Hand-over after the visit to the pool accessories brand.

They sell online only and want a cordless robotic pool cleaner for owners of small pools who don't want to push a pole. They expect 50,000 a year. It works alone on flat floors of up to 25 m², in chlorinated water up to 2 m deep, and lies in the sun between sessions. It must come back from walls by itself, not keep running along one line, and cross tile seams 1.5 mm high.

Their listing will promise 11.1 V, 30 W, 50 minutes on a charge and IP68 for the electrics. It has to catch grit down to 0.2 mm and hold 0.3 kg of wet dirt. Owners empty it without tools.

It is lifted out with one hand. Full of water it then pulls 75 N, and it should drain within 20 s. Dry, it may weigh 3.6 kg at most.

Charging is by the adapter they already stock: 12.6 V, 1 A, with a two-pole plug and an M8 x 1 coupling nut. The plug goes over a nose 6.5 mm long with pins 3.4 mm apart.

Children will be near it. No opening toward moving blades may be wider than 5.5 mm, and it must stop by itself when it is out of the water.

It travels as a single parcel in a carton of 420 x 420 x 270 mm inside, with 20 mm of padding on every side, and has to survive the carrier's handling. Their returns today are mostly leaks, broken outer parts and "stopped moving", so they want few things that can leak, and wearing parts that an owner can change.

We have our own toolroom and assembly line, with presses, lathes, machining centres, moulding and welding. Regular suppliers cover castings, springs, rubber, wire, textiles, electronics, motors, bearings, coatings and packaging.

---

## What 25 m² of pool floor asks for

I plan on 0.25 m/s. In 50 minutes that is 750 m, and with 160 mm of suction mouth across the path it sweeps 120 m², nearly five times the floor. That leaves room for random paths.

The body shows about 0.043 m² to the water, so with a drag coefficient of 1 the drag is 0.5 × 1000 × 0.25² × 0.043 ≈ 1.3 N. With wheels and scrapers I aim for 2 N of push. The other load cases are 75 N at the handle and 20 kPa of water pressure at 2 m.

## One stream that sucks and pushes

| Question | Option | At the brief's limits | Result |
|---|---|---|---|
| Drive | Driven wheels | 2 N at a friction of 0.3 needs 6.7 N on the driven wheels; the robot weighs 6.6 N in water, so even with all four driven it needs more ballast | More motors or gearing, more seals |
| Drive | **Jet from the suction pump** | Uses water that is pumped anyway; one shaft leaves the dry case | Chosen |
| Reversing | Second pump | Another motor and sealed shaft | Lost |
| Reversing | Servo and wall sensor | Another sealed shaft, more electronics | Lost |
| Reversing | **Floating handle as a latch** | No seal, no sensor | Chosen |
| Ballast | Sand, kept dry, 1.6 g/cm³ | 728 g net of buoyancy takes 728 / (1.6 − 1) ≈ 1,210 cm³ | Takes dirt room |
| Ballast | **Steel** | 834 g, or 728 g net of buoyancy, in 106 cm³ | Chosen |

The nozzle is about 42 × 25 mm. For 2 N it needs √(2 × 0.00105 / 1000) = 1.45 l/s, or 87 l/min. If jet, filter and mouths take 2 kPa and the grille below the impeller 0.1 kPa, that is 3.0 W of water power. At a poor 15% efficiency the shaft needs 20 W, or 0.055 N m at 3,500 rpm. A 550-size motor rated at 0.06 N m drives the impeller directly. That leaves 0.005 N m for the friction of the two shaft seals, on a guessed efficiency, so the torque has to be measured before the motor is ordered. If it is too high, the blades need less pitch or the motor more torque.

## Turning back at a wall

A hood over the impeller carries the nozzle. It hangs in a plastic ball bearing, runs on a stud below, and the swirl of the water keeps trying to turn it. As the nozzle nears an outlet, a cam on its roof tips the handle back by 42°. A lug then rests on the handle's round barrel and holds the nozzle in the outlet. That round is concentric with the pivot, so the lug's push doesn't turn the handle.

While the robot travels, drag keeps the handle leaning. When it stands still, the hollow handle floats up. At 23° of lean it frees the lug, and the jet swings to the other side. If no reversal shows in the motor current for 40 s, the board pauses the pump, which has the same effect.

The price is a balance of small forces. I estimate that the handle stays down to 0.16 m/s, so a clogged filter that slows the robot further makes it turn too early.

## Heavy enough not to tip

The jet leaves 138 mm above the floor, and the leading wheel stands 131.5 mm from the centre. A 2 N jet therefore needs 2 × 138 / 131.5 = 2.1 N of weight in water. With its ballast boxes shut but empty, the robot floats by 1.6 N. Two steel bars, 85 × 25 × 25 mm, add 834 g or 8.2 N and bring it to 6.6 N. They are welded into boxes in the tray, so they stay dry.

## The way of the dirt

Water enters two mouths of 28 × 80 mm, each with a scraper along its middle. About 12.4 mm stays open on either side, so the inflow is 1.45 l/s over 3,970 mm², or 0.37 m/s. Flaps fall shut when the pump stops. A flat 180 micron mesh lies above the dirt. Two drains with check valves empty the lifted robot.

Four 45 mm wheels stand in a diamond. The two end forks swivel 1.5° each way, which gives arcs of 131.5 / tan 1.5° = 5.0 m radius, so that passes vary. An owner can also set them straight or to 12–15° for tight circles.

## Keeping one box dry

Motor, battery and board share one sealed case, and everything else floods, except the handle's hollow and the ballast boxes. At 2 m the water presses the lid onto the case with about 0.02 MPa × π × 57.3² = 206 N. The O-ring seals radially, squeezed from 2.5 to 1.9 mm, so a bowing lid doesn't open it. Two greased lip seals run on the motor's shaft.

Three 18650 cells hold 11.1 V × 2.5 Ah = 27.8 Wh, or 55 minutes at 30 W. A diode in the charging path ends the charge at about 12.3 V instead of 12.6 V, or 4.1 V a cell. That costs about a tenth of the capacity, which is the whole margin, with nothing left for ageing. Cells of higher capacity must therefore be specified. The motor's heat goes through an aluminium plate into the lid, which the pumped water cools.

Rings across the pump's throat leave slots of 4.6 mm. Below the impeller, the gap between drive lid and shell is 10 mm high, and with the tray off a child's finger would fit in. So a grille of 72 bars hangs from the shell round the lid's edge, 4.2 mm apart and 4.4 mm from the lid; the widest ball that gets through measures 5.4 mm. About 3,600 mm² stays open, which the water passes at 0.4 m/s, losing about 0.1 kPa. Two electrodes tell the board whether the robot is in water.

## Pieces, materials, processes

At 50,000 a year, moulds pay for nearly everything.

| Pieces | Material | Process and what it asks |
|---|---|---|
| Shell, tray, turret, cap, handle and back, ballast lids | ASA, for the sun | Injection moulding; walls mostly 2.5–3 mm, with draft; handle and ballast lids welded ultrasonically |
| Clips, flaps, forks, wheel pins, deflector, spindle, pivot posts | Acetal, for snaps and sliding | Injection moulding |
| Wheels, scraper holders, filter frame | PP | Injection moulding, the frame round the mesh |
| Tyres, scraper blades | TPE | Second shot on PP |
| Impeller | PP-GF30 | Injection moulding; blades don't overlap, so no slides |
| Drive case and lid | PC-ABS V0 | Injection moulding |
| Ballast | Mild steel S235 | Sawn bar, zinc plated |
| Motor plate | Aluminium 5052-H32 | Stamped |
| Impeller hub | Stainless 316 | Turned from hexagon bar |
| Port plug | Silicone | Pressed |
| Filter mesh, battery pad | Nylon fabric, foam | Die-cut |
| Control board | FR4 | Etched and soldered |

Bought: motor, seals, O-rings, bearing, battery pack, switch, M8 port, vent, valves, drain screens, clip pins, connectors, terminals, nuts and screws.

## Leads

All leads stay inside the case, and none crosses a joint. The five sockets differ in series or number of poles, so no plug fits a wrong one. The motor's leads are long enough to plug in with the lid lying beside the case.

## Putting it together and opening it

The case is filled from above, closed with six screws and given its impeller. The turret gets bearing, cap, deflector and handle. Turret and drive unit are then screwed to the shell. The tray takes ballast, drains, flaps, scrapers and wheels; filter and top go on, and the clips close it.

The owner opens four clips, lifts off the top and rinses the filter. Forks and scrapers are snapped in. Four screws free the drive unit from the shell, to clear hair from the impeller.

## Check against the brief

| Target | Verdict |
|---|---|
| 25 m², walls, varied paths | To be tested; swirl, drag and flow are estimates |
| 1.5 mm seams | To be tested |
| 2 m, IP68 | To be tested; the shaft seals are the wearing point |
| 11.1 V, 30 W, 50 min | Voltage met, 3 × 3.7 V; the motor is rated 30 W at 12 V, so its draw at 11.1 V has to be measured; run time to be tested, with the larger cells: today's give 55 min from their full capacity, less what the charging diode costs |
| 0.2 mm grit | Mesh met, 180 micron; leakage round the frame to be tested |
| 0.3 kg of dirt | To be tested; about 1.5 l of room estimated |
| Emptying without tools | Met: four clips open by hand, and the filter lies loose in the tray |
| 75 N lift | To be tested; handle about 6 MPa, clips about 25 MPa if only two carry |
| Drained in 20 s | To be tested; estimate 12 s, which dirt on the drain screens can lengthen |
| 3.6 kg | Met: the pieces add up to about 2.9 kg |
| Adapter | Met: M8 x 1 nose, 6.5 mm, pins 3.4 mm apart; the buyer still has to tell us which pin is plus |
| 5.5 mm openings | Met when closed: 4.6 mm. Not shown with the tray off: 5.4 mm at the grille between drive lid and shell leaves 0.1 mm for moulding tolerances, so the bars must stand closer. What the grille costs in flow has to be tested. While the drive unit is unscrewed to clear hair, only the switch and the water sensor guard the impeller; this stays open until an interlock, which isn't in the model yet, keeps the motor off outside the shell |
| Stops in air | To be tested |
| Sun and chlorine | To be tested, above all on the acetal clips; the battery's temperature in the sun has to be measured against the cells' storage limit |
| Few things that can leak | Partly met: one turning shaft, but the case also has a lid joint, switch, port, vent and two electrodes, and the handle and ballast boxes rely on their welds |
| Carton | Met: 330 mm wide, 201 mm high with the handle folded to 70°; the padding leaves 380 x 380 x 230 mm |
| Carrier's handling | To be tested |
| Owner-changeable wearing parts | Met for wheels, scrapers and filter; shaft seals and battery need a workshop. So do the clips, until their pressed-in pins give way to ones that an owner can pull out. For the seals and battery, the closed drive unit is sold as a spare, which an owner swaps with four screws; it costs more than a battery or seals alone |

One more weak spot: the scraper's lip. Axle play lets the body down by about 0.28 mm, so a lip set 0.5 mm above the floor would skim rather than wipe. It is set at 0.1 mm, and so presses down by about 0.18 mm. Bent over, the two lips bear on the floor with about 1 N together. At a friction of 0.5 that takes 0.5 N of the 0.7 N that drag leaves for wheels and scrapers. Scatter in moulding can use up the 0.18 mm, so both wiping and speed have to be tested.

design.py (build123d, millimetres) builds the pieces and their assembly, and ends with product, the parts list, where each made piece names the folder of its shop programs. Its other words: bodies: what moves as one, the first standing still; joins: how the copies of a body hold; joints: a tree, each at 0 in the pose drawn; after: joints that move first; holds_by: the pair that keeps a setting, or hand, or load; flexible: thin and springy; stops: copies that meet at the end of a range; followers: pushed along until they touch; rolls: how it runs on the floor; cables: drawn only; order: each copy with the way it comes from, and how far; show: about six seconds of the product at work; comes_out: pulls right out; along: threaded on before the wire is fixed; bends: pressed aside as the other moves; yearly: how many are made in a year; spec: the ratings, loads, sizes and flows of such a product; drives: what moves each axis; tools: tool points with their payload. Part 1 of 2:

FILE: design.py
"""Cordless robotic pool cleaner: one pump both sucks and drives, and the floating handle reverses its jet at each wall."""

import math
from functools import cache

from build123d import *


WALL, DRAFT = 2.5, 1
PILOT = {2.9: 2.3, 3.5: 2.8}  # cored holes for thread-forming screws
CLEAR = {2.9: 3.3, 3: 3.4, 3.5: 3.9, 4: 4.2}
RIDGE_W, RIDGE_H = 0.8, 0.5  # the energy director of an ultrasonic weld

# Tray
RIM_R, SEAM_Z, SHELF_Z, FLOOR_Z = 165, 59, 49.5, 9
SHELF_TOP, FLOOR_TOP = SHELF_Z + WALL, FLOOR_Z + WALL
BASIN_R, BASIN_KNEE, BELLY_R, BELLY_X, BELLY_ANGLE, BOWL_R = 152, 38, 137, 104, 35.5, 106
BELLY_DRAFT, BELLY_BLEND, POCKET_R, KEY_W, KEY_H = 4, 4.5, 29, 12, 4
COLLAR_R = 58.2
TOWER_AT, TOWER_D, TOWER_Z, SOCKET_Z = 134.5, 50, 54, 71
PEG_AT, PEG_T, PEG_L, PEG_H = 17, 1.8, 4, 2.2  # a fork's peg, from its stem
# An end fork swivels a little in groove C (arcs of 5 m radius at the tightest); set in half a turn round, it is locked straight in A and steers in B
GROOVES = {"A": (180, 180), "B": (192, 195), "C": (-1.5, 1.5)}

# Intakes, flaps, scrapers and drains; the second set is turned half round
INTAKE_X, INTAKE_Y, INTAKE_W, INTAKE_L, INTAKE_Z, INTAKE_WALL = 87, -44, 28, 80, 21, 2.2
FLAP_X, FLAP_Z, FLAP_T, FLAP_PIN, FLAP_OPEN, LUG_AT = 69.6, INTAKE_Z + 1.5, 2, 3, 60, INTAKE_L / 2 + 5
FLAP_PLAY, LUG_THROAT = 0.3, 2.3  # a flap's pin snaps through the throat and lies loose in a round seat
SCRAPER_L, SCRAPER_T, BLADE_Z, LIP_T = 100, 3.2, 0.1, 0.7  # axle play of 0.28 sets the lip on the floor
SCRAPER_Z, SCRAPER_TOP, SLEEVE_Z, PRONG_W = 12, 16, 27, 2.4
DRAIN_AT, DRAIN_D, DRAIN_STEM, DRAIN_SPOKES, SCREEN_T = (72, 68), 40, 4, 6, 0.5

# Ballast: two steel blocks, each welded into a box of the tray. Without them the robot floats by 1.6 N;
# with them it weighs 6.6 N under water, and 2.1 N keep the jet from tipping it
BALLAST_L, BALLAST_W, BALLAST_AT, BALLAST_PLAY, BOX_WALL = 85, 25, 81, 0.4, 2.2
TONGUE_H, CRUSH_H, CRUSH_W, CRUSH_L, CRUSH_AT = 1.2, 1, 1.4, 10, 35  # under the box's lid
BOX_TOP = FLOOR_TOP + BALLAST_W + CRUSH_H + TONGUE_H

# Wheels
WHEEL_R, WHEEL_W, WHEEL_RIM, TYRE_SEAT, HUB_W, SPOKES = 22.5, 15, 16, 18.8, 16.8, 8
FORK_W, FORK_IN, FORK_OUT, CROWN_R, CROWN_Z = 22, 8.3, 12.3, 19.5, 50
STEM_D, STEM_WALL, TAB_W, TAB_Z, BARB_Z, TRAIL = 10, 2.2, 4, 58, SOCKET_Z + 0.3, 3
AXLE_D, AXLE_TIP, PIN_SEAT = 7.5, 6.2, 12.1

# Clips
CLIP_ANGLES = (45, 135, 225, 315)
CLIP_W, CLIP_U, CLIP_Z, CLIP_R, CLIP_TOP, CLIP_PIN, CLIP_PIN_L, CLIP_OPEN = 26, 160.5, 45, 3, 64.3, 3, 36, 205
CLIP_GAP, CLIP_FACE, CLIP_T, CHEEK_W, NOTCH_U = CLIP_W / 2 + 0.4, 165.5, 1.4, 4.6, 156.9
CLIP_LIP_U, CLIP_LIP, CLIP_BOW = 159.7, 2.5, 1.2
LEDGE_U, BEAD_U, BEAD, BEAD_W, CLIP_PRELOAD = 163.5, 159.9, 0.6, 3.2, 0.15
CATCH_Z = CLIP_TOP - CLIP_T + CLIP_PRELOAD

# Shell
SHELL_WALL = 3
DOME = ((163.6, 64.8), (127, 92.4), (78.3, 118.5))  # three points of its arc
CHANNEL_Z, CHANNEL_R, GROOVE_W, GROOVE_DEPTH = 111, 77.2, 6.4, 1.2
DECK_R, DECK_Z, THROAT_R = 71.5, 125, 27
SCOOP_U, SCOOP_STEP, SCOOP_Z = 156, 150.5, 68
HANGER_AT, HANGER_D, HANGER_ANGLES = 75, 8, (45, 135, 225, 315)
GUARD_Z, GUARD_H, GUARD_BAR, GUARD_RINGS, GUARD_HUB = 124.5, 3, 1.3, 2, 10.7  # over the impeller, with slots of 4.6
GRILLE_IN, GRILLE_OUT, GRILLE_Z, GRILLE_BARS = 68.7, 72, 101.4, 72  # round the drive lid's edge; a ball of 5.4 just passes
STUD_D, STUD_Z, STUD_L = 6, 132.6, 6  # the deflector's lower pivot
TURRET_KEY = (34, 39, 3.5)  # from and to in y, and height

# Turret and cap
TURRET_R, TURRET_WAIST, TURRET_EAVE = 75, 129, (72.4, 157.5)
ROOF = ((68.8, 162.8), (48, 165.6), (30.3, 167.6))
FOOT_AT, FOOT_D, FOOT_ANGLES = 76.5, 8, (0, 90, 180, 270)
MOUTH_W, MOUTH_Z, MOUTH_H, MOUTH_WALL, MOUTH_BLEND, MOUTH_R = 44.5, 125.5, 25, 3.5, 3, (85.5, 81)
CAP_R, CAP_Z, DISH_Z, CAP_SCREW_AT, CAP_SCREW_ANGLES = 29.5, 175.5, 160, 20, (0, 120, 240)
PIVOT_Z, EAR_R, EAR_IN, EAR_SEAT, POST_D, OPENING, RAMP_END = 163.5, 9.5, 66.4, 68.9, 7, 8, 24

# Handle, heights from its axis
HANDLE_T, HANDLE_H, HANDLE_HALF, GRIP_H, LEG_IN, LEG_OUT, HANDLE_WALL, LEAN = 11, 93.5, 60, 59, 52, 58.8, 2.4, 70
BARREL_R, BARREL_IN, BARREL_OUT, ROOT_H = 6.3, 46, 66, 9
PIVOT_SCREW, PIVOT_SCREW_L, PIVOT_HEAD = 3.5, 16, 9
LEGS = [side * (LEG_IN + LEG_OUT) / 2 for side in (-1, 1)]
FACE_T, PANEL_RIM, PANEL_DEPTH, RIB_DEPTH = 3, 1.9, 0.5, 1
PROPS_AT = (-27, -9, 9, 27)
RIB_PITCH, RIB_ANGLE, RIB_FIRST, RIBS = 12.6, 29, -51.5, 9

# Reversing gear: an escapement that the swirl of the water drives with 50 N mm. As the nozzle nears a mouth, the deflector's cam
# tips the handle backward by THROW; its lug then rests on the round of the barrel, with the nozzle square in the mouth.
# The drag of travel keeps the handle leaning, down to 0.16 m/s. Wherever the robot stands still, the handle floats up, lets the lug go
# at RELEASE, and the jet changes sides: an upright handle never holds the deflector
THROW, RELEASE, WORK_LEAN = 42, 23, 40
CAM_DIP, BARREL_CUT = 4.5, 3.6  # under the handle's axis: the tops of cam and lug, and what is left of the barrel over them
CAM_LANE, CAM_SLOPE, CAM_PAST, CREST, LUG_LANE, BACK_SLOPE, LANE_PLAY = (47, 50), 25, 10, 0.8, (61, 64), 55, 1.6
FINGER_R, FINGER_TIP = 7.2, 0.4
FINGER_ANGLE = math.degrees(math.acos((CAM_DIP - FINGER_TIP) / FINGER_R)) - THROW
HOOD_R, HOOD_IN, HOOD_Z, HOOD_GAP, NOZZLE_W, SLEEVE_FOOT, VANE_H = 68.3, 31, 150.5, 1, 42, 134, 8
BEARING_D, BEARING_BORE, BEARING_W, SPINDLE_FLATS = 22, 8, 7, 6  # 608

# Sealed drive unit
CASE_WALL, CASE_Z, CASE_R, CASE_STEP, LID_Z, FLANGE_R = 3, 17, 57.2, 58, 95, 66
CASE_FLOOR, LID_TOP = CASE_Z + CASE_WALL, LID_Z + CASE_WALL
RING_BORE, RING_CORD, LID_SCREW_AT, LID_SCREW_ANGLES = 114, 2.5, 68.5, range(0, 360, 60)
SPIGOT_R, SPIGOT_L, GLAND_W, GLAND_H = 57.3, 7, 1.9, 3.3  # the O-ring is squeezed radially, by 24%, whatever the lid bows
MOTOR_Z, MOTOR_D, MOTOR_L, MOTOR_PILOT, MOTOR_HOLES, SHAFT_D, SHAFT_L, SHAFT_FLAT = 93, 35.8, 57, 13, 25, 3.175, 23, 1.2  # 550 motor
PLATE_T, PLATE_R, PLATE_HOLES = LID_Z - MOTOR_Z, 4, [(-9, -35), (-9, 35), (34, -13), (34, 13)]
PLATE_CORNERS = [(x, side * y, PLATE_R) for side in (-1, 1) for x, y in ((-18, 41), (28, 41), (32, 21), (50, 19))[::-side]]
SEAL_D, SEAL_H, SEAL_Z = 10, 4, 99.5
HUB_Z, HUB_L, HUB_AF, HUB_BORE, HUB_DEPTH, HUB_CHAMFER, SET_SCREW_AT = 108.5, 16, 10, 3.2, 7.5, 1.2, 3.5
HUB_REAMED = HUB_DEPTH - 0.3  # less the chamfer of the shaft's end
IMPELLER_R, IMPELLER_Z, BLADES, BLADE_PITCH = 26, 110.5, 4, 31
PACK_X, PACK_T, PACK_L, PACK_H = -32.5, 19, 56, 69  # three 18650 cells
PAD_W, PAD_L, PAD_T = 15, 52, 9
WELL_Z, SWITCH_AT, SWITCH_WELL, PORT_AT, PORT_WELL = 25, (8, -35), 24, (8, 35), 15
PORT_HEX, PORT_FLANGE, VENT_AT, VENT_D, VENT_HOLE, VENT_SEAT = 12, 2, (24, 0), 12, 5, 0.6
PORT_NOSE, PORT_BORE, PORT_PINS = 6.5, 5.7, 3.4  # the M8 x 1 mating face of IEC 61076-2-104, for the coupling nut of the adapter's plug
SWITCH_TABS = (6, 2, -2, -6)  # two for the contact, two for the lamp
ELECTRODES, TERMINAL_T, TERMINAL_L = [(40, -11), (40, 11)], 0.6, 7
SMALL_SEAT = 0.8  # squeezes an O-ring of 1 mm cord by a fifth
BOARD_Z, BOARD_T, BOARD_R, BOARD_BACK, BOARD_GAP = 53, 1.6, 50.5, -17, 21.5
BOARD_TOP, BOARD_HOLES = BOARD_Z + BOARD_T, [(-12.5, -43.5), (-12.5, 43.5), (36, -27), (36, 27)]
# JST headers: pitch, width, length beyond the outer poles, height, and height with the plug in
VH, XH = (3.96, 8.5, 3.9, 10.9, 16.5), (2.5, 5.75, 4.9, 7, 9.8)
# Series, poles, place and turn; no two are alike, so no plug fits another's socket
SOCKETS = {"battery": (VH, 3, (-4, 31.5), 90), "switch": (VH, 4, (-4, -31.5), -90), "motor": (VH, 2, (17, -29.5), 0),
           "charge": (XH, 2, (8, 42.5), 0), "water": (XH, 3, (42, 0), 90)}

# Filter
FILTER_R, FILTER_BAND, FILTER_T, MESH_T, MESH_Z, MESH_BORE = 156, 9, 3.4, 0.3, 1.4, 123

CUT, KEEP = Mode.SUBTRACT, Mode.INTERSECT
UP = (Align.CENTER, Align.CENTER, Align.MIN)
ACROSS, FLIP = Rot(90, 0, 0), Rot(180, 0, 0)


# Sketches and features that many pieces use

def outline(*corners, arcs=(), plane=Plane.XY):
    """A closed sketch. A third number rounds that corner; the corners numbered in arcs are the middles of arcs."""
    points = [c[:2] for c in (*corners, corners[0])]
    with BuildSketch() as sketch:
        with BuildLine():
            for k in range(len(corners)):
                if k + 1 in arcs:
                    ThreePointArc(*points[k:k + 3])
                elif k not in arcs:
                    Line(*points[k:k + 2])
        make_face()
        for corner in (c for c in corners if len(c) > 2):
            fillet(sketch.vertices().sort_by_distance((*corner[:2], 0))[0], corner[2])
    face = sketch.face()
    return plane * (face if face.normal_at().Z > 0 else -face)


def section(*corners, arcs=()):
    """An outline in radius (or x) and height."""
    return outline(*corners, arcs=arcs, plane=Plane.XZ)


def both_sides(*half):
    """The corners of an outline that is symmetric about its second axis."""
    return (*half, *((-c[0], *c[1:]) for c in reversed(half) if c[0]))


def drafted(face, z0, z1, angle=DRAFT):
    """The outline as drawn at z0, narrowing toward z1."""
    with BuildPart() as feature:
        extrude(face, abs(z1 - z0), taper=angle)
        if z1 < z0:
            mirror(about=Plane.XY, mode=Mode.REPLACE)
    return Pos(0, 0, z0) * feature.part.solid()


def pad(x0, x1, y0, y1, z0, z1, angle=DRAFT):
    return drafted(outline((x0, y0), (x1, y0), (x1, y1), (x0, y1)), z0, z1, angle)


def posts(d, z0, z1, spots=((0, 0),), angle=DRAFT):
    """Bosses or core pins, d across at z0 and narrowing toward z1."""
    tip = d / 2 - abs(z1 - z0) * math.tan(math.radians(angle))
    post = Solid.revolve(section((0, z0), (d / 2, z0), (tip, z1), (0, z1)), 360, Axis.Z)
    return [Pos(x, y) * post for x, y in spots]


def pilots(screw, z0, z1, spots=((0, 0),)):
    return posts(PILOT[screw] + 0.1, z0, z1, spots, 0.5)


def holes(screw, z0, z1, spots=((0, 0),)):
    return posts(CLEAR[screw], z0, z1, spots, 0)


def polar(radius, angles):
    return [(radius * math.cos(math.radians(a)), radius * math.sin(math.radians(a))) for a in angles]


def around(shape, angles=(0, 90, 180, 270)):
    return [Rot(0, 0, a) * shape for a in angles]


def hexagon(across):
    return outline(*polar(across / math.sqrt(3), range(0, 360, 60)))


def stadium(length, width):
    """A slot-shaped outline along y."""
    r, y = width / 2, (length - width) / 2
    return outline((r, -y), (r, y), (0, y + r), (-r, y), (-r, -y), (0, -y - r), arcs=(2, 5))


def weld_ridge(plan):
    """An energy director under z = 0, along the outline that plan(inset) gives."""
    flank = 30
    with BuildPart() as ridge:
        add(drafted(plan(-RIDGE_W / 2), 0, -RIDGE_H, flank))
        add(drafted(plan(RIDGE_W / 2 - (RIDGE_H + 0.1) * math.tan(math.radians(flank))), -RIDGE_H - 0.1, 0.1, flank), mode=CUT)
    return ridge.part


# Tray

TOWERS = polar(TOWER_AT, (0, 180, 90, 270))


def wheel_pocket(inset):
    """The plan of the bay that the wheel on +x stands in, grown by inset."""
    with BuildSketch() as plan:
        with Locations((TOWER_AT, 0)):
            Circle(POCKET_R + inset)
        add(outline((125.5 - inset, 0), (148 - inset, -90), (180, -90), (180, 90), (148 - inset, 90)))
        fillet([v for v in plan.vertices() if 20 < abs(v.Y) < 50], 9 - inset)
    return plan.face()


def belly_plan(inset):
    """The flat floor: a band across the robot that fans out into the two bellies."""
    angle = math.radians(BELLY_ANGLE)
    fan = [(x, x * math.tan(angle) + inset / math.cos(angle)) for x in (BELLY_X - inset, BASIN_R)] + [(BASIN_R, RIM_R)]
    return outline(*both_sides(*((x, -y) for x, y in reversed(fan)), *fan))


def belly_corners():
    """What is rounded off the four slanting edges where the bellies' flanks meet their outer walls."""
    r, rise = BELLY_BLEND, BASIN_KNEE - FLOOR_Z
    slant = Vector(BASIN_R - 0.3 - BELLY_R, -rise * math.tan(math.radians(BELLY_DRAFT)), rise)
    plan = outline((0.3, r), (-r / 4, r / 4), (-r, -0.3), (-r, -r), (r, -r), (r, r), arcs=(1,))
    corner = Rot(0, 0, BELLY_ANGLE) * Solid.extrude(Pos(Vector(BELLY_R, 0, FLOOR_Z) - slant / 10) * plan, slant * 1.1)
    return around(corner, (0, 180)) + around(corner.mirror(Plane.XZ), (0, 180))


@cache
def basin(inset):
    """The tray below its shelf: a bowl with two fuller bellies, less the wheel bays."""
    floor, top = FLOOR_Z + inset, SHELF_Z + 1 + 2 * inset
    with BuildPart() as ends:
        add(drafted(belly_plan(inset - 3.5), 59, 1, BELLY_DRAFT))
        add(belly_corners(), mode=CUT)
        revolve(section((0, 0), (BOWL_R - 28, 0), (BOWL_R - 5, FLOOR_Z - 1.5 + inset), (130 - inset / 2, 20.5 + inset),
                        (BASIN_R + 4 - inset, BASIN_KNEE + 3 + inset), (BASIN_R + 4, 60), (0, 60), arcs=(3,)))
    with BuildPart() as body:
        revolve(section((0, floor), (BELLY_R - 0.6 * inset, floor, 4 - inset), (BASIN_R - 0.3 - inset, BASIN_KNEE + inset / 4, 6 - inset),
                        (BASIN_R - inset, top), (0, top)))
        add(ends.part, mode=KEEP)
        add(around(drafted(wheel_pocket(inset), FLOOR_Z - 1, 60, 1.5)), mode=CUT)
    return body.part


def steering_groove(start, end, grow=0):
    """The way of a fork's peg about its stem, from one angle to the other: a blind groove, or with grow the blister over it."""
    near, far, side = PEG_AT - PEG_L / 2 - 0.4 - grow, PEG_AT + PEG_L / 2 + 0.4 + grow, PEG_T / 2 + 0.1 + grow
    corner = lambda r, y, angle: tuple(Vector(-r, y).rotate(Axis.Z, angle))[:2]
    plan = outline(corner(near, side, start), corner(far, side, start), corner(math.hypot(far, side), 0, (start + end) / 2),
                   corner(far, -side, end), corner(near, -side, end), arcs=(2,))
    return drafted(plan, TOWER_Z - 1 + grow, TOWER_Z + PEG_H + 0.4 + grow, 0)


def steering_grooves(grow=0):
    """Three at each end, and one that locks each side fork."""
    ends = [Pos(TOWER_AT) * steering_groove(*groove, grow) for groove in GROOVES.values()]
    return [s for groove in (*ends, Pos(0, -TOWER_AT) * steering_groove(0, 0, grow)) for s in around(groove, (0, 180))]


def stem_socket():
    """The sleeve that a fork's stem turns in, with four gussets."""
    with BuildPart() as socket:
        add(around(pad(0, STEM_D + 3, -0.9, 0.9, TOWER_Z + 1, SOCKET_Z - 2), range(45, 360, 90)))
        add(posts(2 * STEM_D + 6, TOWER_Z + 1, SOCKET_Z - 2, angle=24), mode=KEEP)
        add(posts(STEM_D + 5.4, TOWER_Z + 1, SOCKET_Z))
    return socket.part


def intake_walls():
    """The wall round one intake, with the sleeves for the scraper's prongs and the lugs for the flap's pins."""
    w, l, sleeve = INTAKE_W / 2 + INTAKE_WALL, INTAKE_L / 2 + INTAKE_WALL, SCRAPER_L / 2 + 2.4
    seat, neck, x = (FLAP_PIN + FLAP_PLAY) / 2, LUG_THROAT / 2, FLAP_X - INTAKE_X
    with BuildPart() as walls:
        add(pad(-w - 0.2, w + 0.2, -l - 0.2, l + 0.2, FLOOR_Z + 1, INTAKE_Z))
        add(pad(w - 1, w + 1.2, l - 9.5, l, FLOOR_TOP, INTAKE_Z - 1))  # joins it to the wheel bay
        add(around(pad(-4.2, 4.2, l - 1, sleeve - 1, FLOOR_Z + 1, SCRAPER_TOP + 2), (0, 180)))
        add(around(pad(-4.4, 4.4, l + 0.8, sleeve, FLOOR_Z + 1, SLEEVE_Z), (0, 180)))
        for y in (-LUG_AT, LUG_AT):
            add(pad(x - 3.1, x + 3.1, y - 1.8, y + 1.8, FLOOR_Z + 1, FLAP_Z + 3.5))
            throat = both_sides((0, -seat), (neck, math.sqrt(seat**2 - neck**2)), (neck, 1.8), (seat + 0.4, 4))
            extrude(Pos(x, y, FLAP_Z) * section(throat[-1], *throat[:-1], arcs=(1,)), 2.4, both=True, mode=CUT)
            add(pad(x - 0.7, x + 0.7, y - 2.4, y + 2.4, FLAP_Z, FLAP_Z - 7), mode=CUT)  # lets the lug spring open
    return Pos(INTAKE_X, INTAKE_Y) * walls.part


def intake_openings():
    """The mouth, 12 clear on each side of the scraper, and the scraper's seat: a groove for its bar and a hole for each prong."""
    end, t = SCRAPER_L / 2 + 0.4, SCRAPER_T / 2 + 0.35
    slot = pad(-INTAKE_W / 2 - 0.2, INTAKE_W / 2 + 0.2, -INTAKE_L / 2 - 0.2, INTAKE_L / 2 + 0.2, FLOOR_Z - 1, INTAKE_Z + 1)
    prongs = around(pad(-t, t, end - 5, end, FLOOR_Z - 1, SLEEVE_Z + 1, 0.6), (0, 180))
    bar = pad(-t, t, 1 - end, end - 1, FLOOR_Z - 1, SCRAPER_TOP, 0.6)
    return [Pos(INTAKE_X, INTAKE_Y) * s for s in (slot, bar, *prongs)]


def drain_openings():
    """The windows of one drain, between spokes, and the hole for its valve's stem."""
    with BuildPart() as windows:
        revolve(section((DRAIN_STEM / 2 + 2.5, FLOOR_Z - 1), (DRAIN_D / 2 - 2, FLOOR_Z - 1), (DRAIN_D / 2 - 2, FLOOR_TOP + 1),
                        (DRAIN_STEM / 2 + 2.5, FLOOR_TOP + 1)))
        add(around(pad(0, DRAIN_D, -1, 1, FLOOR_Z - 2, FLOOR_TOP + 2, 0), range(0, 360, 360 // DRAIN_SPOKES)), mode=CUT)
        add(posts(DRAIN_STEM, FLOOR_Z - 1, FLOOR_TOP + 1, angle=0))
    return Pos(*DRAIN_AT) * windows.part


def ballast_plan(grow):
    x, y = BALLAST_L / 2 + BALLAST_PLAY + grow, BALLAST_W / 2 + BALLAST_PLAY + grow
    return outline(*both_sides((x, -y, 0.8 + grow), (x, y, 0.8 + grow)))


def ballast_box():
    """Its walls thin toward the top, where the lid is welded on."""
    with BuildPart() as box:
        add(drafted(ballast_plan(BOX_WALL + 0.3), FLOOR_TOP - 1, BOX_TOP, 0.6))
        add(drafted(ballast_plan(0.3), BOX_TOP, FLOOR_TOP - 1, 0.6), mode=CUT)
    return Pos(0, BALLAST_AT) * box.part


def clip_seat():
    """The wall behind a clip and the two cheeks that carry its pin."""
    side, r = CLIP_GAP + CHEEK_W, CLIP_R + 1.4
    with BuildPart() as seat:
        add(pad(BASIN_R - 2.2, RIM_R - 1, -side, side, SHELF_Z + 0.5, CLIP_Z - r - 1))
        extrude(section((145, CLIP_Z - r), (RIM_R - 1.2, CLIP_Z - r, 3.5), (RIM_R - 1, SHELF_Z + 1), (145, SHELF_Z + 1)),
                side + 1, both=True, mode=KEEP)
        add(pad(BASIN_R - 3, RIM_R, -CLIP_GAP, CLIP_GAP, CLIP_Z - r - 2, SHELF_Z + 0.2, 0.6), mode=CUT)
        add(pad(NOTCH_U - WALL, RIM_R - 2.4, -CLIP_GAP - WALL, CLIP_GAP + WALL, SHELF_Z + 0.1, SEAM_Z))
    return seat.part


@cache
def moulded_tray():
    with BuildPart() as tray:
        revolve(section((0, SHELF_Z), (RIM_R, SHELF_Z, 2), (RIM_R - 0.2, SEAM_Z), (RIM_R - WALL, SEAM_Z),
                        (RIM_R - WALL - 0.2, SHELF_TOP, 0.8), (0, SHELF_TOP)))
        add(basin(0))
        add(around(clip_seat(), CLIP_ANGLES))
        add(basin(WALL), mode=CUT)
        add(around(pad(NOTCH_U, RIM_R + 2, -CLIP_GAP - 0.1, CLIP_GAP + 0.1, SEAM_Z + 1, SHELF_Z - 0.5, 0.6), CLIP_ANGLES), mode=CUT)
        # The key that lets the shell on one way only
        add(pad(RIM_R - WALL + 0.1, RIM_R - 0.4, -KEY_W / 2, KEY_W / 2, SEAM_Z - 1, SEAM_Z + KEY_H, 3))
        # Collar round the drive unit, and the ballast's boxes
        add(posts(2 * COLLAR_R + 6, FLOOR_Z + 1, SHELF_TOP))
        add(posts(2 * COLLAR_R + 1.5, FLOOR_Z - 1, SHELF_TOP + 1) + posts(2 * COLLAR_R + 4.5, FLOOR_Z - 0.5, FLOOR_Z + 2, angle=45), mode=CUT)
        add(around(ballast_box(), (0, 180)))
        # Wheel towers; they stand on the clean side of the filter, so they are shut all but the stems' running fit
        add(posts(TOWER_D, SHELF_Z + 1, TOWER_Z + WALL, TOWERS, 2) + [Pos(*tower) * stem_socket() for tower in TOWERS])
        add(steering_grooves(1.8))
        add(posts(TOWER_D - 2 * WALL, SHELF_Z - 1, TOWER_Z, TOWERS, 2), mode=CUT)
        add(posts(STEM_D + 0.35, TOWER_Z - 1, SOCKET_Z + 1, TOWERS, 0.5) + posts(STEM_D + 1.4, TOWER_Z - 0.1, TOWER_Z + 1, TOWERS, 45), mode=CUT)
        add(steering_grooves(), mode=CUT)
        # Two screened drains in the floor empty the lifted robot in about 12 s; suction holds their valves shut
        add(around(Pos(*DRAIN_AT) * ring(DRAIN_D + 0.4, DRAIN_D + 3.4, FLOOR_TOP - 1, FLOOR_TOP + 1.5), (0, 180)))
        add(around(drain_openings(), (0, 180)), mode=CUT)
        # Intakes
        add(around(intake_walls(), (0, 180)))
        add([s for opening in intake_openings() for s in around(opening, (0, 180))], mode=CUT)
    return tray.part


def make_tray():
    with BuildPart() as tray:
        add(moulded_tray())
        bore = Pos(CLIP_U, 0, CLIP_Z) * ACROSS * posts(CLIP_PIN - 0.05, -20, 20, angle=0)[0]
        add(around(bore, CLIP_ANGLES), mode=CUT)
    return tray.part


@cache
def make_clip():
    """Built about its pin, which lies along z; y is up and x is outward."""
    face, top, hook, bead = CLIP_FACE - CLIP_U, CLIP_TOP - CLIP_Z, CLIP_TOP - CLIP_T - CLIP_Z, BEAD_U - CLIP_U
    tip, lip, crest = bead - BEAD_W / 2, CLIP_LIP_U - CLIP_U, top + CLIP_LIP
    # The hook's bead is a vee, which rides over the shell's ledge and drops into a nick just past the pin's centre; a finger pulls the lip
    side = outline((0, 0.2 - CLIP_R), (face, 0.2 - CLIP_R, 2.4), (face, top, 2), (lip + CLIP_T, top, 0.8), (lip + CLIP_T, crest, 0.5),
                   (lip, crest, 0.5), (lip, top, 0.5), (tip, top - 0.4), (tip, hook), (bead, hook - BEAD), (tip + BEAD_W, hook),
                   (face - CLIP_T, hook, 1), (face - CLIP_T, 1.2, 1), (0, 1.2))
    bow = outline((crest - CLIP_BOW, -CLIP_W / 2 - 0.1), (crest + 0.05, 0), (crest - CLIP_BOW, CLIP_W / 2 + 0.1), (crest + 1, CLIP_W / 2 + 0.1),
                  (crest + 1, -CLIP_W / 2 - 0.1), arcs=(1,), plane=Plane.YZ)
    with BuildPart() as clip:
        add([drafted(side, 0, CLIP_W / 2, 0.5), *posts(2 * CLIP_R, 0, CLIP_W / 2, angle=0.6)])
        extrude(bow, CLIP_R, both=True, mode=CUT)
        add(posts(CLIP_PIN + 0.4, CLIP_W / 2, 0, angle=0.5), mode=CUT)
        mirror(about=Plane.XY)
    return clip.part


@cache
def make_flap():
    """Built about its pins, which lie along y."""
    under, reach, half = INTAKE_Z - FLAP_Z, INTAKE_X + INTAKE_W / 2 + 1 - FLAP_X, INTAKE_L / 2 + 2
    wall = INTAKE_X - INTAKE_W / 2 - INTAKE_WALL - FLAP_X
    with BuildPart() as flap:
        add(pad(-1.5, reach, -half, half, under, under + FLAP_T, 2))
        # Stiffening ribs
        add([pad(x - 0.9, x + 0.9, -half + 0.2, half - 0.2, under + 1, under + 3.6, 3) for x in (0, reach - 1.1)])
        add([pad(0, reach - 1, y - 0.8, y + 0.8, under + 1, under + 3.4, 3) for y in (-half + 1.2, 0, half - 1.2)])
        add(ACROSS * posts(FLAP_PIN, -LUG_AT - 2, LUG_AT + 2, angle=0)[0])
        # The tail that meets the wall when the flap is fully open
        extrude(Pos(0, -half + 14) * Rot(0, FLAP_OPEN, 0) * section((wall, 0), (wall, -5), (wall - 1.8, -5), (wall - 1.8, 0)), 6, both=True)
    return flap.part


@cache
def make_scraper_holder():
    """Built flat: x runs along the intake, y is up."""
    end, barb = SCRAPER_L / 2, SLEEVE_Z + 0.1
    bar = outline(*both_sides((end, SCRAPER_Z), (end, barb), (end + 1, barb), (end + 1, barb + 0.6), (end - 0.6, barb + 4.5),
                              (end - PRONG_W, barb + 4.5), (end - PRONG_W, SCRAPER_TOP, 1)))
    with BuildPart() as holder:
        extrude(bar, SCRAPER_T / 2, both=True)
        # The tongue that the blade is moulded round, keyed by four holes
        extrude(outline(*both_sides((end - 2, SCRAPER_Z - 2.4), (end - 2, SCRAPER_Z + 1))), 0.6, both=True)
        add(posts(1.3, -1, 1, [(x, SCRAPER_Z - 0.8) for x in (-39, -13, 13, 39)], 0), mode=CUT)
    return holder.part


@cache
def make_scraper_blade():
    lip, back = LIP_T / 2, SCRAPER_T / 2
    with BuildPart() as blade:
        extrude(outline(*both_sides((lip, BLADE_Z), (lip + 0.05, FLOOR_Z - 0.5), (back, FLOOR_Z + 0.3), (back, SCRAPER_Z)), plane=Plane.ZY),
                SCRAPER_L / 2, both=True)
        add(make_scraper_holder(), mode=CUT)
    return blade.part


@cache
def make_ballast():
    """Sawn from square bar."""
    with BuildPart() as ballast:
        Box(BALLAST_L, BALLAST_W, BALLAST_W, align=UP)
    return ballast.part


@cache
def make_ballast_lid():
    """Welded on, it keeps the water from the steel. A tongue locates it and stays clear of the block;
    two crush ribs hold the block down, and melt back on a thick bar, so that the weld always closes."""
    reach = -TONGUE_H
    with BuildPart() as lid:
        add(drafted(ballast_plan(BOX_WALL), 0, WALL, 2))
        add(drafted(ballast_plan(0.2), 0, reach, 8))
        add([pad(1.7 - BALLAST_L / 2, BALLAST_L / 2 - 1.7, y - 5, y + 5, reach, 0) for y in (-5.8, 5.8)], mode=CUT)
        add(around(pad(CRUSH_AT - CRUSH_L / 2, CRUSH_AT + CRUSH_L / 2, -CRUSH_W / 2, CRUSH_W / 2, reach, reach - CRUSH_H, 30), (0, 180)))
        add(weld_ridge(lambda inset: ballast_plan(BOX_WALL / 2 + 0.15 - inset)))
    return lid.part


# Filter

def filter_plan(inset):
    """Its lobed outline, which clears the wheel towers and the clips."""
    notch = CLIP_GAP + WALL + 0.5 + inset
    with BuildSketch() as plan:
        Circle(FILTER_R - inset)
        add(around(wheel_pocket(inset - 3.5 if inset < FILTER_BAND else inset - 3)), mode=CUT)
        add(around(outline(*((NOTCH_U - WALL - 3 - inset, y) for y in (-notch, notch)), (170, notch), (170, -notch)), CLIP_ANGLES), mode=CUT)
    return plan.face()


@cache
def make_mesh():
    with BuildPart() as mesh:
        with BuildSketch(Plane.XY.offset(MESH_Z)):
            add(filter_plan(3))
            Circle(MESH_BORE / 2, mode=CUT)
        extrude(amount=MESH_T)
    return mesh.part


@cache
def make_filter_frame():
    height, bore = CASE_STEP - SHELF_TOP, CASE_R + 0.3
    with BuildPart() as frame:
        add(drafted(filter_plan(0), 0, height))
        extrude(Pos(0, 0, FILTER_T) * filter_plan(2), height, mode=CUT)
        extrude(filter_plan(FILTER_BAND), height, mode=CUT)
        # Four spokes lie over the mesh
        add(around(pad(bore + 4, FILTER_R - FILTER_BAND, -2.5, 2.5, MESH_Z + MESH_T, FILTER_T + 1.4, 2), CLIP_ANGLES))
        revolve(section((bore, 0), (bore + 10, 0), (bore + 9.9, FILTER_T), (bore + 2.8, FILTER_T), (bore + 2.7, height), (bore + 0.8, height),
                        (bore + 0.1, height - 1.5)))
        add(make_mesh(), mode=CUT)
    return frame.part


# Wheel units

@cache
def make_wheel():
    rim = WHEEL_W / 2
    with BuildPart() as wheel:
        revolve(section((WHEEL_RIM, 0), (TYRE_SEAT + 1.2, 0), (TYRE_SEAT + 1.15, 1.5), (TYRE_SEAT + 0.1, 1.5), (TYRE_SEAT, rim),
                        (WHEEL_RIM + 0.15, rim, 0.6)))
        add(posts(13, 0, HUB_W / 2))
        add(around(pad(5, WHEEL_RIM + 1, -1, 1, 0, 5), [(k + 0.5) * 360 / SPOKES for k in range(SPOKES)]))
        add(posts(AXLE_D + 0.45, HUB_W / 2, 0, angle=0.5), mode=CUT)
        mirror(about=Plane.XY)
    return wheel.part


@cache
def make_tyre():
    side = WHEEL_W / 2
    with BuildPart() as tyre:
        revolve(section((TYRE_SEAT - 1, -side), (WHEEL_R - 0.2, -side, 2), (WHEEL_R, 0), (WHEEL_R - 0.2, side, 2), (TYRE_SEAT - 1, side)))
        add(make_wheel(), mode=CUT)
    return tyre.part


@cache
def make_wheel_pin():
    """A split pin along z, with its head on top; its barbs catch behind the fork's far leg."""
    r, tip, head, step = AXLE_D / 2, AXLE_TIP / 2, 6.3, 0.3 - FORK_IN
    with BuildPart() as pin:
        revolve(section((0, PIN_SEAT + 3), (head - 0.6, PIN_SEAT + 2.7), (head, PIN_SEAT + 2), (head, PIN_SEAT + 0.1), (r, PIN_SEAT), (r, step + 0.5),
                        (tip, step), (tip, -PIN_SEAT),
                        (r - 0.05, -PIN_SEAT - 0.02), (r - 0.05, -PIN_SEAT - 0.6), (tip - 0.6, -PIN_SEAT - 3), (0, -PIN_SEAT - 3.1)))
        for z0, z1 in ((-PIN_SEAT - 4, -1), (1.5, PIN_SEAT - 0.5)):
            slot = Rot(0, 90, 0) * pad(-z1, -z0, -1.1, 1.1, head, 0)
            add([slot, slot.mirror(Plane.YZ)], mode=CUT)
        # The barbs stand on the two legs only
        add(around(pad(tip - 0.7, head, -head, head, -PIN_SEAT - 4, -PIN_SEAT + 0.01, 0), (0, 180)), mode=CUT)
    return pin.part


def axle_holes(trail):
    """The wide one is on -y."""
    return [Pos(-trail, 0, WHEEL_R) * ACROSS * posts(d + 0.25, side * FORK_IN, side * 40, angle=0)[0] for d, side in ((AXLE_D, 1), (AXLE_TIP, -1))]


def fork(trail):
    """A wheel fork about its stem; the axle lies trail behind it."""
    r, low, stem = FORK_W / 2, WHEEL_R - FORK_W / 2, STEM_D / 2
    with BuildPart() as leg:
        extrude(Pos(-trail) * section((r + 0.5, CROWN_Z + 1), (-r - 0.5, CROWN_Z + 1), (-r, WHEEL_R), (0, low), (r, WHEEL_R),
                                      arcs=(3,)), FORK_OUT, dir=(0, 1, 0))
        extrude(outline((FORK_IN, CROWN_Z + 2), (FORK_IN + 0.6, low - 1), (FORK_OUT - 0.7, low - 1), (FORK_OUT - 0.1, CROWN_Z + 2), plane=Plane.YZ),
                FORK_W, both=True, mode=KEEP)
    with BuildPart() as rib:
        add(pad(-trail - 1.1, 1.1 - trail, FORK_OUT - 2, FORK_OUT + 5, CROWN_Z + 1, WHEEL_R + 8))
        extrude(outline((FORK_OUT - 1, CROWN_Z + 2), (FORK_OUT - 1, WHEEL_R + 8), (FORK_OUT + 0.3, WHEEL_R + 9), (FORK_OUT + 3.5, CROWN_Z + 2),
                        plane=Plane.YZ), FORK_W, both=True, mode=KEEP)
    with BuildPart() as body:
        # The crown bears on a narrow ring round the stem, so that it turns easily; the stem's bore is blind
        revolve(section((0, CROWN_Z), (CROWN_R, CROWN_Z), (CROWN_R - 0.05, TOWER_Z - 1.2), (stem + 2.4, TOWER_Z - 0.7), (stem + 1.8, TOWER_Z),
                        (stem, TOWER_Z), (stem - 0.15, SOCKET_Z - 0.5), (stem - STEM_WALL - 0.1, SOCKET_Z - 0.5),
                        (stem - STEM_WALL - 0.3, CROWN_Z + 2), (0, CROWN_Z + 2)))
        add([side for part in (leg.part, rib.part) for side in (part, part.mirror(Plane.XZ))])
        # Two ribs tie the legs together under the stem
        add([pad(x - 1, x + 1, -FORK_IN - 1, FORK_IN + 1, CROWN_Z + 1, CROWN_Z - 3) for x in (0.8 - stem, stem - 0.8)])
        add(axle_holes(trail), mode=CUT)
        add(pad(-PEG_AT - PEG_L / 2, PEG_L / 2 - PEG_AT, -PEG_T / 2 - 0.05, PEG_T / 2 + 0.05, CROWN_Z + 1, TOWER_Z + PEG_H))
        # A sprung tab of the stem catches over the tower's socket; pressed in, it lets the fork out for resetting
        slit = pad(TAB_W / 2, TAB_W / 2 + 1.2, 0.6, stem + 1, SOCKET_Z, TAB_Z, 0.6)
        add([slit, slit.mirror(Plane.YZ)], mode=CUT)
        add(fork_barb())
    return body.part


def fork_barb():
    stem, bore = STEM_D / 2, STEM_D / 2 - STEM_WALL - 0.1
    with BuildPart() as barb:
        revolve(section((bore, SOCKET_Z - 0.5), (stem - 0.15, SOCKET_Z - 0.5), (stem - 0.15, BARB_Z), (stem + 0.8, BARB_Z),
                        (stem + 0.75, BARB_Z + 0.7), (stem - 0.9, BARB_Z + 4), (bore + 0.05, BARB_Z + 4)))
        add(pad(-TAB_W / 2, TAB_W / 2, 0, STEM_D, SOCKET_Z - 1, BARB_Z + 5), mode=KEEP)
    return barb.part


@cache
def make_side_fork():
    return fork(0)


@cache
def make_end_fork():
    return fork(TRAIL)


# Shell

def flare(grow):
    """Where a groove widens into the channel round the turret."""
    plan = outline((72, -19.5 - grow), (74.5 + grow / 2, -19.5 - grow), (82 + grow * 0.7, -10 - grow * 0.7), (98 + grow, -5 - grow),
                   (98 + grow, 5 + grow), (82 + grow * 0.7, 10 + grow * 0.7), (74.5 + grow / 2, 19.5 + grow), (72, 19.5 + grow), arcs=(2, 5))
    return drafted(plan, CHANNEL_Z + 9, CHANNEL_Z - grow, 12)


def scoop(grow):
    """The finger scoop over a clip, and the ledge that the clip hooks on."""
    r = CLIP_GAP + 2.7 + grow
    with BuildPart() as hollow:
        add(drafted(outline((SCOOP_U, -r), (180, -r), (180, r), (SCOOP_U, r), (SCOOP_U - r + 0.8, 0), arcs=(4,)), SCOOP_Z + 19, SCOOP_Z - grow, 6))
        side = r - 2.3
        add(drafted(outline((SCOOP_STEP - grow, -side, 4 + grow), (175, -side), (175, side), (SCOOP_STEP - grow, side, 4 + grow)),
                    SCOOP_Z + 0.5, CATCH_Z - grow))
    return hollow.part


def groove():
    arc = Edge.make_three_point_arc(*((r, 0, z) for r, z in DOME))
    r, half = arc.radius, GROOVE_W / 2
    vee = outline((-half + 1.6, r - GROOVE_DEPTH), (half - 1.6, r - GROOVE_DEPTH), (half + 0.6, r + 0.5), (-half - 0.6, r + 0.5), plane=Plane.YZ)
    start, end = (math.degrees(math.asin((u - arc.arc_center.X) / r)) for u in (89, RIM_R + 3))
    with BuildPart() as cutter:
        revolve(Rot(0, start, 0) * vee, Axis.Y, end - start)
    return Pos(arc.arc_center) * cutter.part


@cache
def make_shell():
    t, lip = SHELL_WALL, RIM_R - WALL - 0.5
    (r0, z0), (r1, z1), (r2, z2) = DOME
    feet, hangers = polar(FOOT_AT, FOOT_ANGLES), polar(HANGER_AT, HANGER_ANGLES)
    with BuildPart() as room:
        revolve(section((0, 50), (lip - 2, 50), (lip - 2.3, z0 - 0.8), (r1 - 0.58 * t, z1 - 0.82 * t), (r2 + t, z2 - 1.5 * t),
                        (CHANNEL_R + t, CHANNEL_Z - t, 1.5), (DECK_R - t, CHANNEL_Z - t, 1.5), (DECK_R - t - 0.3, DECK_Z - t, 1),
                        (0, DECK_Z - t), arcs=(3,)))
        add(around(flare(t - 0.4)), mode=CUT)
        add(around(scoop(t), CLIP_ANGLES), mode=CUT)
    with BuildPart() as shell:
        revolve(section((0, SEAM_Z - 5), (lip - 0.4, SEAM_Z - 5), (lip, SEAM_Z), (RIM_R, SEAM_Z), (RIM_R - 0.1, z0 - 1.9, 0.6), (r0 + 0.2, z0 - 1.9),
                        (r0, z0, 1.5), (r1, z1), (r2, z2, 1),
                        (CHANNEL_R, CHANNEL_Z), (DECK_R, CHANNEL_Z), (DECK_R - 0.3, DECK_Z, 1.5), (0, DECK_Z), arcs=(7,)))
        add(room.part, mode=CUT)
        add(around(flare(0)), mode=CUT)
        add(around(groove()), mode=CUT)
        # Seats of the clips, each with a nick for the clip's bead
        add(around(scoop(0), CLIP_ANGLES), mode=CUT)
        for u in (BEAD_U, LEDGE_U):  # the second vee is the ledge's lead-in
            nick = section((u - BEAD_W, CATCH_Z + BEAD), (u, CATCH_Z - BEAD), (u + BEAD_W, CATCH_Z + BEAD))
            add(around(Solid.extrude(Pos(0, 0.2 - CLIP_GAP) * nick, (0, 2 * CLIP_GAP - 0.4, 0)), CLIP_ANGLES), mode=CUT)
        add(around(pad(LEDGE_U, 170, -CLIP_GAP, CLIP_GAP, CATCH_Z + 1, SEAM_Z - 1), CLIP_ANGLES), mode=CUT)
        add(around(pad(150, 170, -CLIP_GAP - WALL - 0.5, CLIP_GAP + WALL + 0.5, SEAM_Z - 6, SEAM_Z + 0.1), CLIP_ANGLES), mode=CUT)
        # A pad under each ledge shuts on the tray's wall behind the clip
        add(around(pad(NOTCH_U - 2, BEAD_U + 1, -CLIP_GAP - 2, CLIP_GAP + 2, CATCH_Z - t + 0.5, SEAM_Z + 0.1), CLIP_ANGLES))
        add(pad(RIM_R - WALL - 0.3, 170, -KEY_W / 2 - 0.4, KEY_W / 2 + 0.4, SEAM_Z + 9, SEAM_Z - 1), mode=CUT)
        # Ribs that hold the filter down
        add(around(filter_rib(), [a + b for a in CLIP_ANGLES for b in (-15, 15)]) + around(filter_post()))
        # Four ribs centre the turret, and two keys let it on only with its mouths along the wheels
        centring = section((DECK_R - 1, CHANNEL_Z - 1), (DECK_R + 0.45, CHANNEL_Z - 1), (DECK_R + 0.33, CHANNEL_Z + 6), (DECK_R - 1, CHANNEL_Z + 11))
        add(around(Solid.extrude(Pos(0, -1) * centring, (0, 2, 0)), CLIP_ANGLES))
        add(around(turret_key(0), (0, 180)))
        # The pump's throat, whose lip stands up inside the deflector, and the bosses that the drive unit hangs on
        add(posts(2 * THROAT_R + 6.5, DECK_Z - 1, CHANNEL_Z) + posts(2 * HOOD_IN - 1.5, DECK_Z - 1, GUARD_Z + GUARD_H))
        revolve(section((0, CHANNEL_Z - 1), (THROAT_R + 2.2, CHANNEL_Z - 1), (THROAT_R + 0.2, CHANNEL_Z + 2, 3), (THROAT_R, DECK_Z + 4),
                        (0, DECK_Z + 4)), mode=CUT)
        add(throat_guard())
        add(posts(HANGER_D, CHANNEL_Z - 1, LID_TOP, hangers))
        # A grille of hanging bars keeps a child's finger from the impeller when the tray is off; it ends above the lid screws' heads
        add(around(pad(GRILLE_IN, GRILLE_OUT, -1, 1, CHANNEL_Z - 1.5, GRILLE_Z, 0.6), range(0, 360, 360 // GRILLE_BARS)))
        add(pilots(3.5, LID_TOP, CHANNEL_Z - 2, hangers), mode=CUT)
        add(holes(2.9, CHANNEL_Z - 5, CHANNEL_Z + 1, feet), mode=CUT)
    return shell.part


def turret_key(grow):
    """A key at the foot of the deck, or with grow its notch in the turret's skirt."""
    y0, y1, height = TURRET_KEY
    with BuildPart() as key:
        add(pad(DECK_R - 15, DECK_R, y0 - grow, y1 + grow, CHANNEL_Z - 1, CHANNEL_Z + height + 2 * grow, 3))
        add(ring(2 * DECK_R - 2 - 4 * grow, 2 * TURRET_R - 3 + 16 * grow, CHANNEL_Z - 2, DECK_Z), mode=KEEP)
    return key.part


def throat_guard():
    """Rings keep a child's finger from the impeller and let the swirl through."""
    top, bar, stud = GUARD_Z + GUARD_H, GUARD_BAR / 2, STUD_D / 2
    pitch = (THROAT_R - GUARD_HUB + GUARD_BAR) / (GUARD_RINGS + 1)
    with BuildPart() as guard:
        revolve(section((GUARD_HUB - 1.7, GUARD_Z), (GUARD_HUB - 0.05, GUARD_Z), (GUARD_HUB, top), (GUARD_HUB - 0.1, STUD_Z, 4), (stud, STUD_Z),
                        (stud - 0.05, STUD_Z + STUD_L - 1), (stud - 0.7, STUD_Z + STUD_L), (0, STUD_Z + STUD_L), (0, STUD_Z + STUD_L - 2),
                        (1.1, STUD_Z + STUD_L - 2), (1.2, STUD_Z - 2), (GUARD_HUB - 1.85, STUD_Z - 2, 2.2)))
        for r in (GUARD_HUB - bar + k * pitch for k in range(1, GUARD_RINGS + 1)):
            revolve(section((r - bar + 0.05, GUARD_Z), (r + bar - 0.05, GUARD_Z), (r + bar, top), (r - bar, top)))
        add(around(pad(GUARD_HUB - 1, THROAT_R + 1, -1, 1, top, GUARD_Z), CLIP_ANGLES))
    return guard.part


def filter_rib():
    lip, top = RIM_R - WALL - 1.5, DOME[0][1]
    with BuildPart() as rib:
        add(pad(FILTER_R - 12, lip, -1.1, 1.1, top + 13, CASE_STEP, 0.6))
        extrude(section((FILTER_R - 4, CASE_STEP - 1), (lip + 1, CASE_STEP - 1), (lip + 1, top - 1), (FILTER_R - 10, top + 11.5)),
                2, both=True, mode=KEEP)
    return rib.part


def filter_post():
    """A cross-shaped post on the filter's rim beside a wheel tower, where suction would lift it."""
    at, under = TOWER_AT - POCKET_R + 2.5, 101.4  # the middle of the dome's wall
    with BuildPart() as post:
        add([pad(at - x, at + x, -y, y, under + 4, CASE_STEP, 0.6) for x, y in ((4.5, 1.1), (1.1, 4.5))])
        extrude(section((at - 6, CASE_STEP - 1), (at + 6, CASE_STEP - 1), (at + 6, under - 3.4), (at - 6, under + 3.4)), 6, both=True, mode=KEEP)
    return post.part


# Turret

def mouth_wall():
    """The outside of the mouth on +x: it widens toward the drum, and its lip leans back."""
    half, low, high = MOUTH_W / 2 + MOUTH_WALL, MOUTH_Z - 4.2, MOUTH_Z + MOUTH_H + 2.8
    stations = ((55, 10, 0.6), (MOUTH_R[0] + 1, -1.4, 0))
    with BuildPart() as mouth:
        loft([outline(*both_sides((half + wide + 0.8, low - tall, 3), (half + wide - 0.8, high + 2 * tall, 3)), plane=Plane.YZ.offset(x))
              for x, wide, tall in stations])
        revolve(section((0, low - 2), (MOUTH_R[0] + 0.3, low - 2), (MOUTH_R[1] - 0.3, high + 3), (0, high + 3)), mode=KEEP)
    return mouth.part


def mouth_pockets(grow):
    """They core out the cheeks of the mouth on +x from below."""
    y = MOUTH_W / 2 + 2 - grow
    plan = outline((70.8 - grow, y), (75.5 + grow, y), (75.5 + grow, y + 2.4 + 2 * grow), (69.1 - grow, y + 4.6 + 2 * grow))
    pocket = drafted(plan, MOUTH_Z - 6, MOUTH_Z + MOUTH_H - 1 + grow, 0.6)
    return [pocket, pocket.mirror(Plane.XZ)]


def lean_ramp(drop):
    """The hollow in the roof that a leg of the handle lies in at its stop, or the level drop under it."""
    slope, middle = math.tan(math.radians(90 - LEAN)), PIVOT_Z - HANDLE_T / 2 / math.sin(math.radians(LEAN)) - drop
    low = max(middle + OPENING * slope, PIVOT_Z - CAM_DIP + 0.8)  # the deflector's cam and lug pass below
    ramp = section(*both_sides(((low - middle) / slope, low), (RAMP_END, middle + RAMP_END * slope), (RAMP_END, PIVOT_Z + 8)))
    return Solid.extrude(Pos(0, BARREL_IN - 0.4 - drop) * ramp, (0, EAR_IN - BARREL_IN + 0.4 + 2 * drop, 0))


def turret_bore(grow=0):
    """The inside of the drum's wall, from its foot to the eave."""
    inner = DECK_R + 0.4 + grow
    return (inner + 0.1, CHANNEL_Z - 1), (inner - 0.25, TURRET_WAIST + 2), (TURRET_EAVE[0] - WALL + grow, TURRET_EAVE[1] - 0.8)


def foot(top):
    """A screw boss on +x, outside the drum."""
    r = FOOT_D / 2
    with BuildPart() as boss:
        add(drafted(outline((DECK_R - 1, -r - 0.3), (FOOT_AT + r, 0.2 - r), (FOOT_AT + r, r - 0.2), (DECK_R - 1, r + 0.3)), CHANNEL_Z, top + 1))
        fillet([e for e in boss.edges() if e.length > 10 and e.center().X > FOOT_AT], 2.2)
        extrude(section((DECK_R - 2, CHANNEL_Z - 1), (FOOT_AT + r + 1, CHANNEL_Z - 1), (FOOT_AT + r + 1, top - 1, 3), (DECK_R - 2, top + 0.5)),
                FOOT_D, both=True, mode=KEEP)
    return boss.part

@cache
def make_turret():
    (r0, z0), (r1, z1), (r2, z2) = ROOF
    (eave, eave_z), feet, top = TURRET_EAVE, polar(FOOT_AT, FOOT_ANGLES), PIVOT_Z + EAR_R + 1
    taper = (TURRET_R - eave) / (eave_z - TURRET_WAIST)
    with BuildPart() as room:
        revolve(section((0, CHANNEL_Z - 1), *turret_bore(), (r0 - 1.4, z0 - 2.3), (r1, z1 - WALL), (r2 + WALL, z2 - WALL - 0.3),
                        (r2 + WALL - 0.3, DISH_Z - WALL, 2), (0, DISH_Z - WALL), arcs=(5,)))
        add(around(lean_ramp(WALL), (0, 180)), mode=CUT)
        add(around(pad(0.4 - OPENING, OPENING - 0.4, EAR_IN - 0.5, TURRET_R, PIVOT_Z + 2, PIVOT_Z - 7), (0, 180)), mode=CUT)
    with BuildPart() as turret:
        revolve(section((0, CHANNEL_Z - 1), (2 * eave - r0, CHANNEL_Z - 1), (2 * eave - r0, 2 * eave_z - z0), (r0, z0, 3), (r1, z1), (r2, z2, 0.6),
                        (r2 - 0.2, DISH_Z), (0, DISH_Z), arcs=(4,)))
        # Ears for the handle, flush with the drum
        ear = section((EAR_R + 1.5, PIVOT_Z - 10), (EAR_R, PIVOT_Z), (0, PIVOT_Z + EAR_R), (-EAR_R, PIVOT_Z), (-EAR_R - 1.5, PIVOT_Z - 10), arcs=(2,))
        add(around(Solid.extrude(Pos(0, EAR_IN) * ear, (0, TURRET_R - EAR_IN, 0)), (0, 180)))
        revolve(section((0, CHANNEL_Z), (TURRET_R - 1.2, CHANNEL_Z), (TURRET_R, TURRET_WAIST), (eave - taper * (top - eave_z), top), (0, top)),
                mode=KEEP)
        add(around(mouth_wall(), (0, 180)))
        fillet([e for e in turret.edges(Select.LAST) if math.hypot(e.center().X, e.center().Y) < TURRET_R + 0.1], MOUTH_BLEND)
        # Feet: tall ones at the sides, short ones under the mouths
        add(around(foot(TURRET_WAIST - 1), FOOT_ANGLES[1::2]) + around(foot(MOUTH_Z - 2), FOOT_ANGLES[::2]))
        add(room.part, mode=CUT)
        add(pilots(2.9, CHANNEL_Z, MOUTH_Z - 2.5, feet) + around(turret_key(0.25), (0, 180)), mode=CUT)
        duct = outline(*both_sides((MOUTH_W / 2 + 0.2, MOUTH_Z - 0.2, 1), (MOUTH_W / 2 + 0.2, MOUTH_Z + MOUTH_H + 0.2, 1)))
        add(around(Plane.YZ.location * drafted(duct, MOUTH_R[0] + 1, 60), (0, 180)), mode=CUT)
        add([s for pocket in mouth_pockets(0) for s in around(pocket, (0, 180))], mode=CUT)
        add(around(lean_ramp(0), (0, 180)), mode=CUT)
        add(around(pad(-OPENING, OPENING, BARREL_IN - 0.4, EAR_IN, PIVOT_Z + 4, PIVOT_Z - BARREL_R - 1.5, 0), (0, 180)), mode=CUT)
        pivot = posts(POST_D + 0.3, TURRET_R, EAR_IN - 1, angle=0) + posts(10.4, TURRET_R, EAR_SEAT)
        add([Pos(0, 0, PIVOT_Z) * Rot(a, 0, 0) * p for a in (-90, 90) for p in pivot], mode=CUT)
        # Seat of the deflector's bearing, and holes for the cap's screws
        seat = BEARING_D / 2
        revolve(section((seat + 0.01, DISH_Z), (seat + 2.1, DISH_Z), (seat + 2, DISH_Z + 6), (seat + 0.6, DISH_Z + 6), (seat + 0.01, DISH_Z + 3)))
        add(posts(BEARING_D - 3, DISH_Z + 1, DISH_Z - 4) + holes(2.9, DISH_Z - 4, DISH_Z + 1, polar(CAP_SCREW_AT, CAP_SCREW_ANGLES)), mode=CUT)
    return turret.part


@cache
def make_cap():
    under, ring, spots = CAP_Z - WALL, DISH_Z + BEARING_W, polar(CAP_SCREW_AT, CAP_SCREW_ANGLES)
    with BuildPart() as cap:
        revolve(section((0, CAP_Z - 0.4), (CAP_R - 3.2, CAP_Z - 0.4), (CAP_R - 2.8, CAP_Z), (CAP_R - 0.3, CAP_Z, 1.2), (CAP_R, ring - 2),
                        (CAP_R - 2.1, ring - 2), (CAP_R - 2.3, under, 0.8), (0, under)))
        # A ring clamps the bearing: the three screws' bosses stand 0.2 short, and the cap springs that far
        revolve(section((9.4, under), (9.6, ring), (11.2, ring), (11.4, under)))
        add(posts(6.4, under, DISH_Z + 0.2, spots))
        add(pilots(2.9, DISH_Z, under - 0.5, spots), mode=CUT)
    return cap.part


@cache
def make_spindle():
    """Hangs in the bearing."""
    r, tip = BEARING_BORE / 2 - 0.03, HOOD_Z + WALL + 0.4 - DISH_Z
    with BuildPart() as spindle:
        revolve(section((0, tip), (r - 0.5, tip), (r - 0.12, tip + 0.5), (r, BEARING_W), (r + 2.1, BEARING_W),
                        (r + 2, BEARING_W + 2), (0, BEARING_W + 2)))
        add(around(pad(SPINDLE_FLATS / 2 - 0.1, 6, -5, 5, tip - 1, 0.3, 0.6), (0, 180)), mode=CUT)
        add(pilots(2.9, tip, BEARING_W + 2), mode=CUT)
    return spindle.part


def hood_plan(grow):
    """A round chamber over the throat, and a nozzle that is a little narrower than the turret's mouth."""
    r, half = HOOD_IN + grow, NOZZLE_W / 2 + grow
    x = math.sqrt(r**2 - half**2)
    return outline((x, -half, 12 - grow), (HOOD_R + 5, -half), (HOOD_R + 5, half), (x, half, 12 - grow), (-r, 0), arcs=(4,))


def escapement_tooth(lane, front, slope):
    """A tooth on the deflector's roof at +y, whose crest begins at x = front. Its back slopes, so a folded handle pushes it aside,
    and is steep, so the rising handle's finger clears the cam when the pump lifts the hood."""
    foot, crest = HOOD_Z + WALL - 0.5, PIVOT_Z - CAM_DIP
    rise, fall = ((crest - foot) / math.tan(math.radians(a)) for a in (slope, BACK_SLOPE))
    with BuildPart() as tooth:
        revolve(section((lane[0] - 0.1, foot), (lane[1] + 0.1, foot), (lane[1], crest + 1), (lane[0], crest + 1)))
        extrude(section((front - rise, foot), (front, crest), (front + CREST, crest), (front + CREST + fall, foot)), HOOD_R, dir=(0, 1, 0), mode=KEEP)
    return tooth.part


@cache
def make_deflector():
    """A hood over the impeller, locked with its nozzle toward +x."""
    low, top = DECK_Z + HOOD_GAP, HOOD_Z + WALL
    with BuildPart() as web:
        add(pad(HOOD_IN + 1, HOOD_R, -0.9, 0.9, HOOD_Z + 1, low, 0.5))
        extrude(section((0, HOOD_Z + 2), (0, HOOD_Z - 24), (HOOD_R - 2, HOOD_Z - 4), (HOOD_R - 2, HOOD_Z + 2)), 2, both=True, mode=KEEP)
    with BuildPart() as hood:
        add(drafted(hood_plan(WALL + 0.4), HOOD_Z + 1, low, 0.6))
        add(drafted(hood_plan(0.3), low - 1, HOOD_Z + 2, 0.6), mode=CUT)
        add(posts(2 * HOOD_R - 0.2, HOOD_Z + 2, low - 1, angle=0.6), mode=KEEP)
        add(posts(2 * HOOD_R, HOOD_Z, top))
        # A sleeve runs on the shell's stud, in line with the jet, so that neither jet nor lug tilts the hood; three vanes catch the swirl
        add(posts(STUD_D + 4.8, HOOD_Z + 1, SLEEVE_FOOT, angle=0.6))
        add(around(pad(STUD_D / 2 + 1, HOOD_IN + 1, -0.9, 0.9, HOOD_Z + 1, HOOD_Z - VANE_H), (90, 180, 270)))
        add(posts(STUD_D + 0.25, SLEEVE_FOOT, HOOD_Z, angle=0.5) + posts(STUD_D + 1.6, SLEEVE_FOOT - 0.1, SLEEVE_FOOT + 1, angle=45), mode=CUT)
        # The cam that tips the handle, the lug that rests on its barrel, and a web under them that keeps their height
        add(Rot(0, 0, CAM_PAST) * escapement_tooth(CAM_LANE, 0, CAM_SLOPE))
        add(escapement_tooth(LUG_LANE, math.sqrt(BARREL_R**2 - CAM_DIP**2) + 0.05, 88))
        add(around(web.part, (90, 270)))
        add(posts(12.2, top - 1, DISH_Z))
        with BuildSketch(mode=Mode.PRIVATE) as socket:
            Circle(BEARING_BORE / 2 + 0.1)
            Rectangle(SPINDLE_FLATS + 0.15, 10, mode=KEEP)
        add(drafted(socket.face(), DISH_Z, top, 0.5), mode=CUT)
        add(holes(2.9, HOOD_Z - 1, top + 1), mode=CUT)
    return hood.part
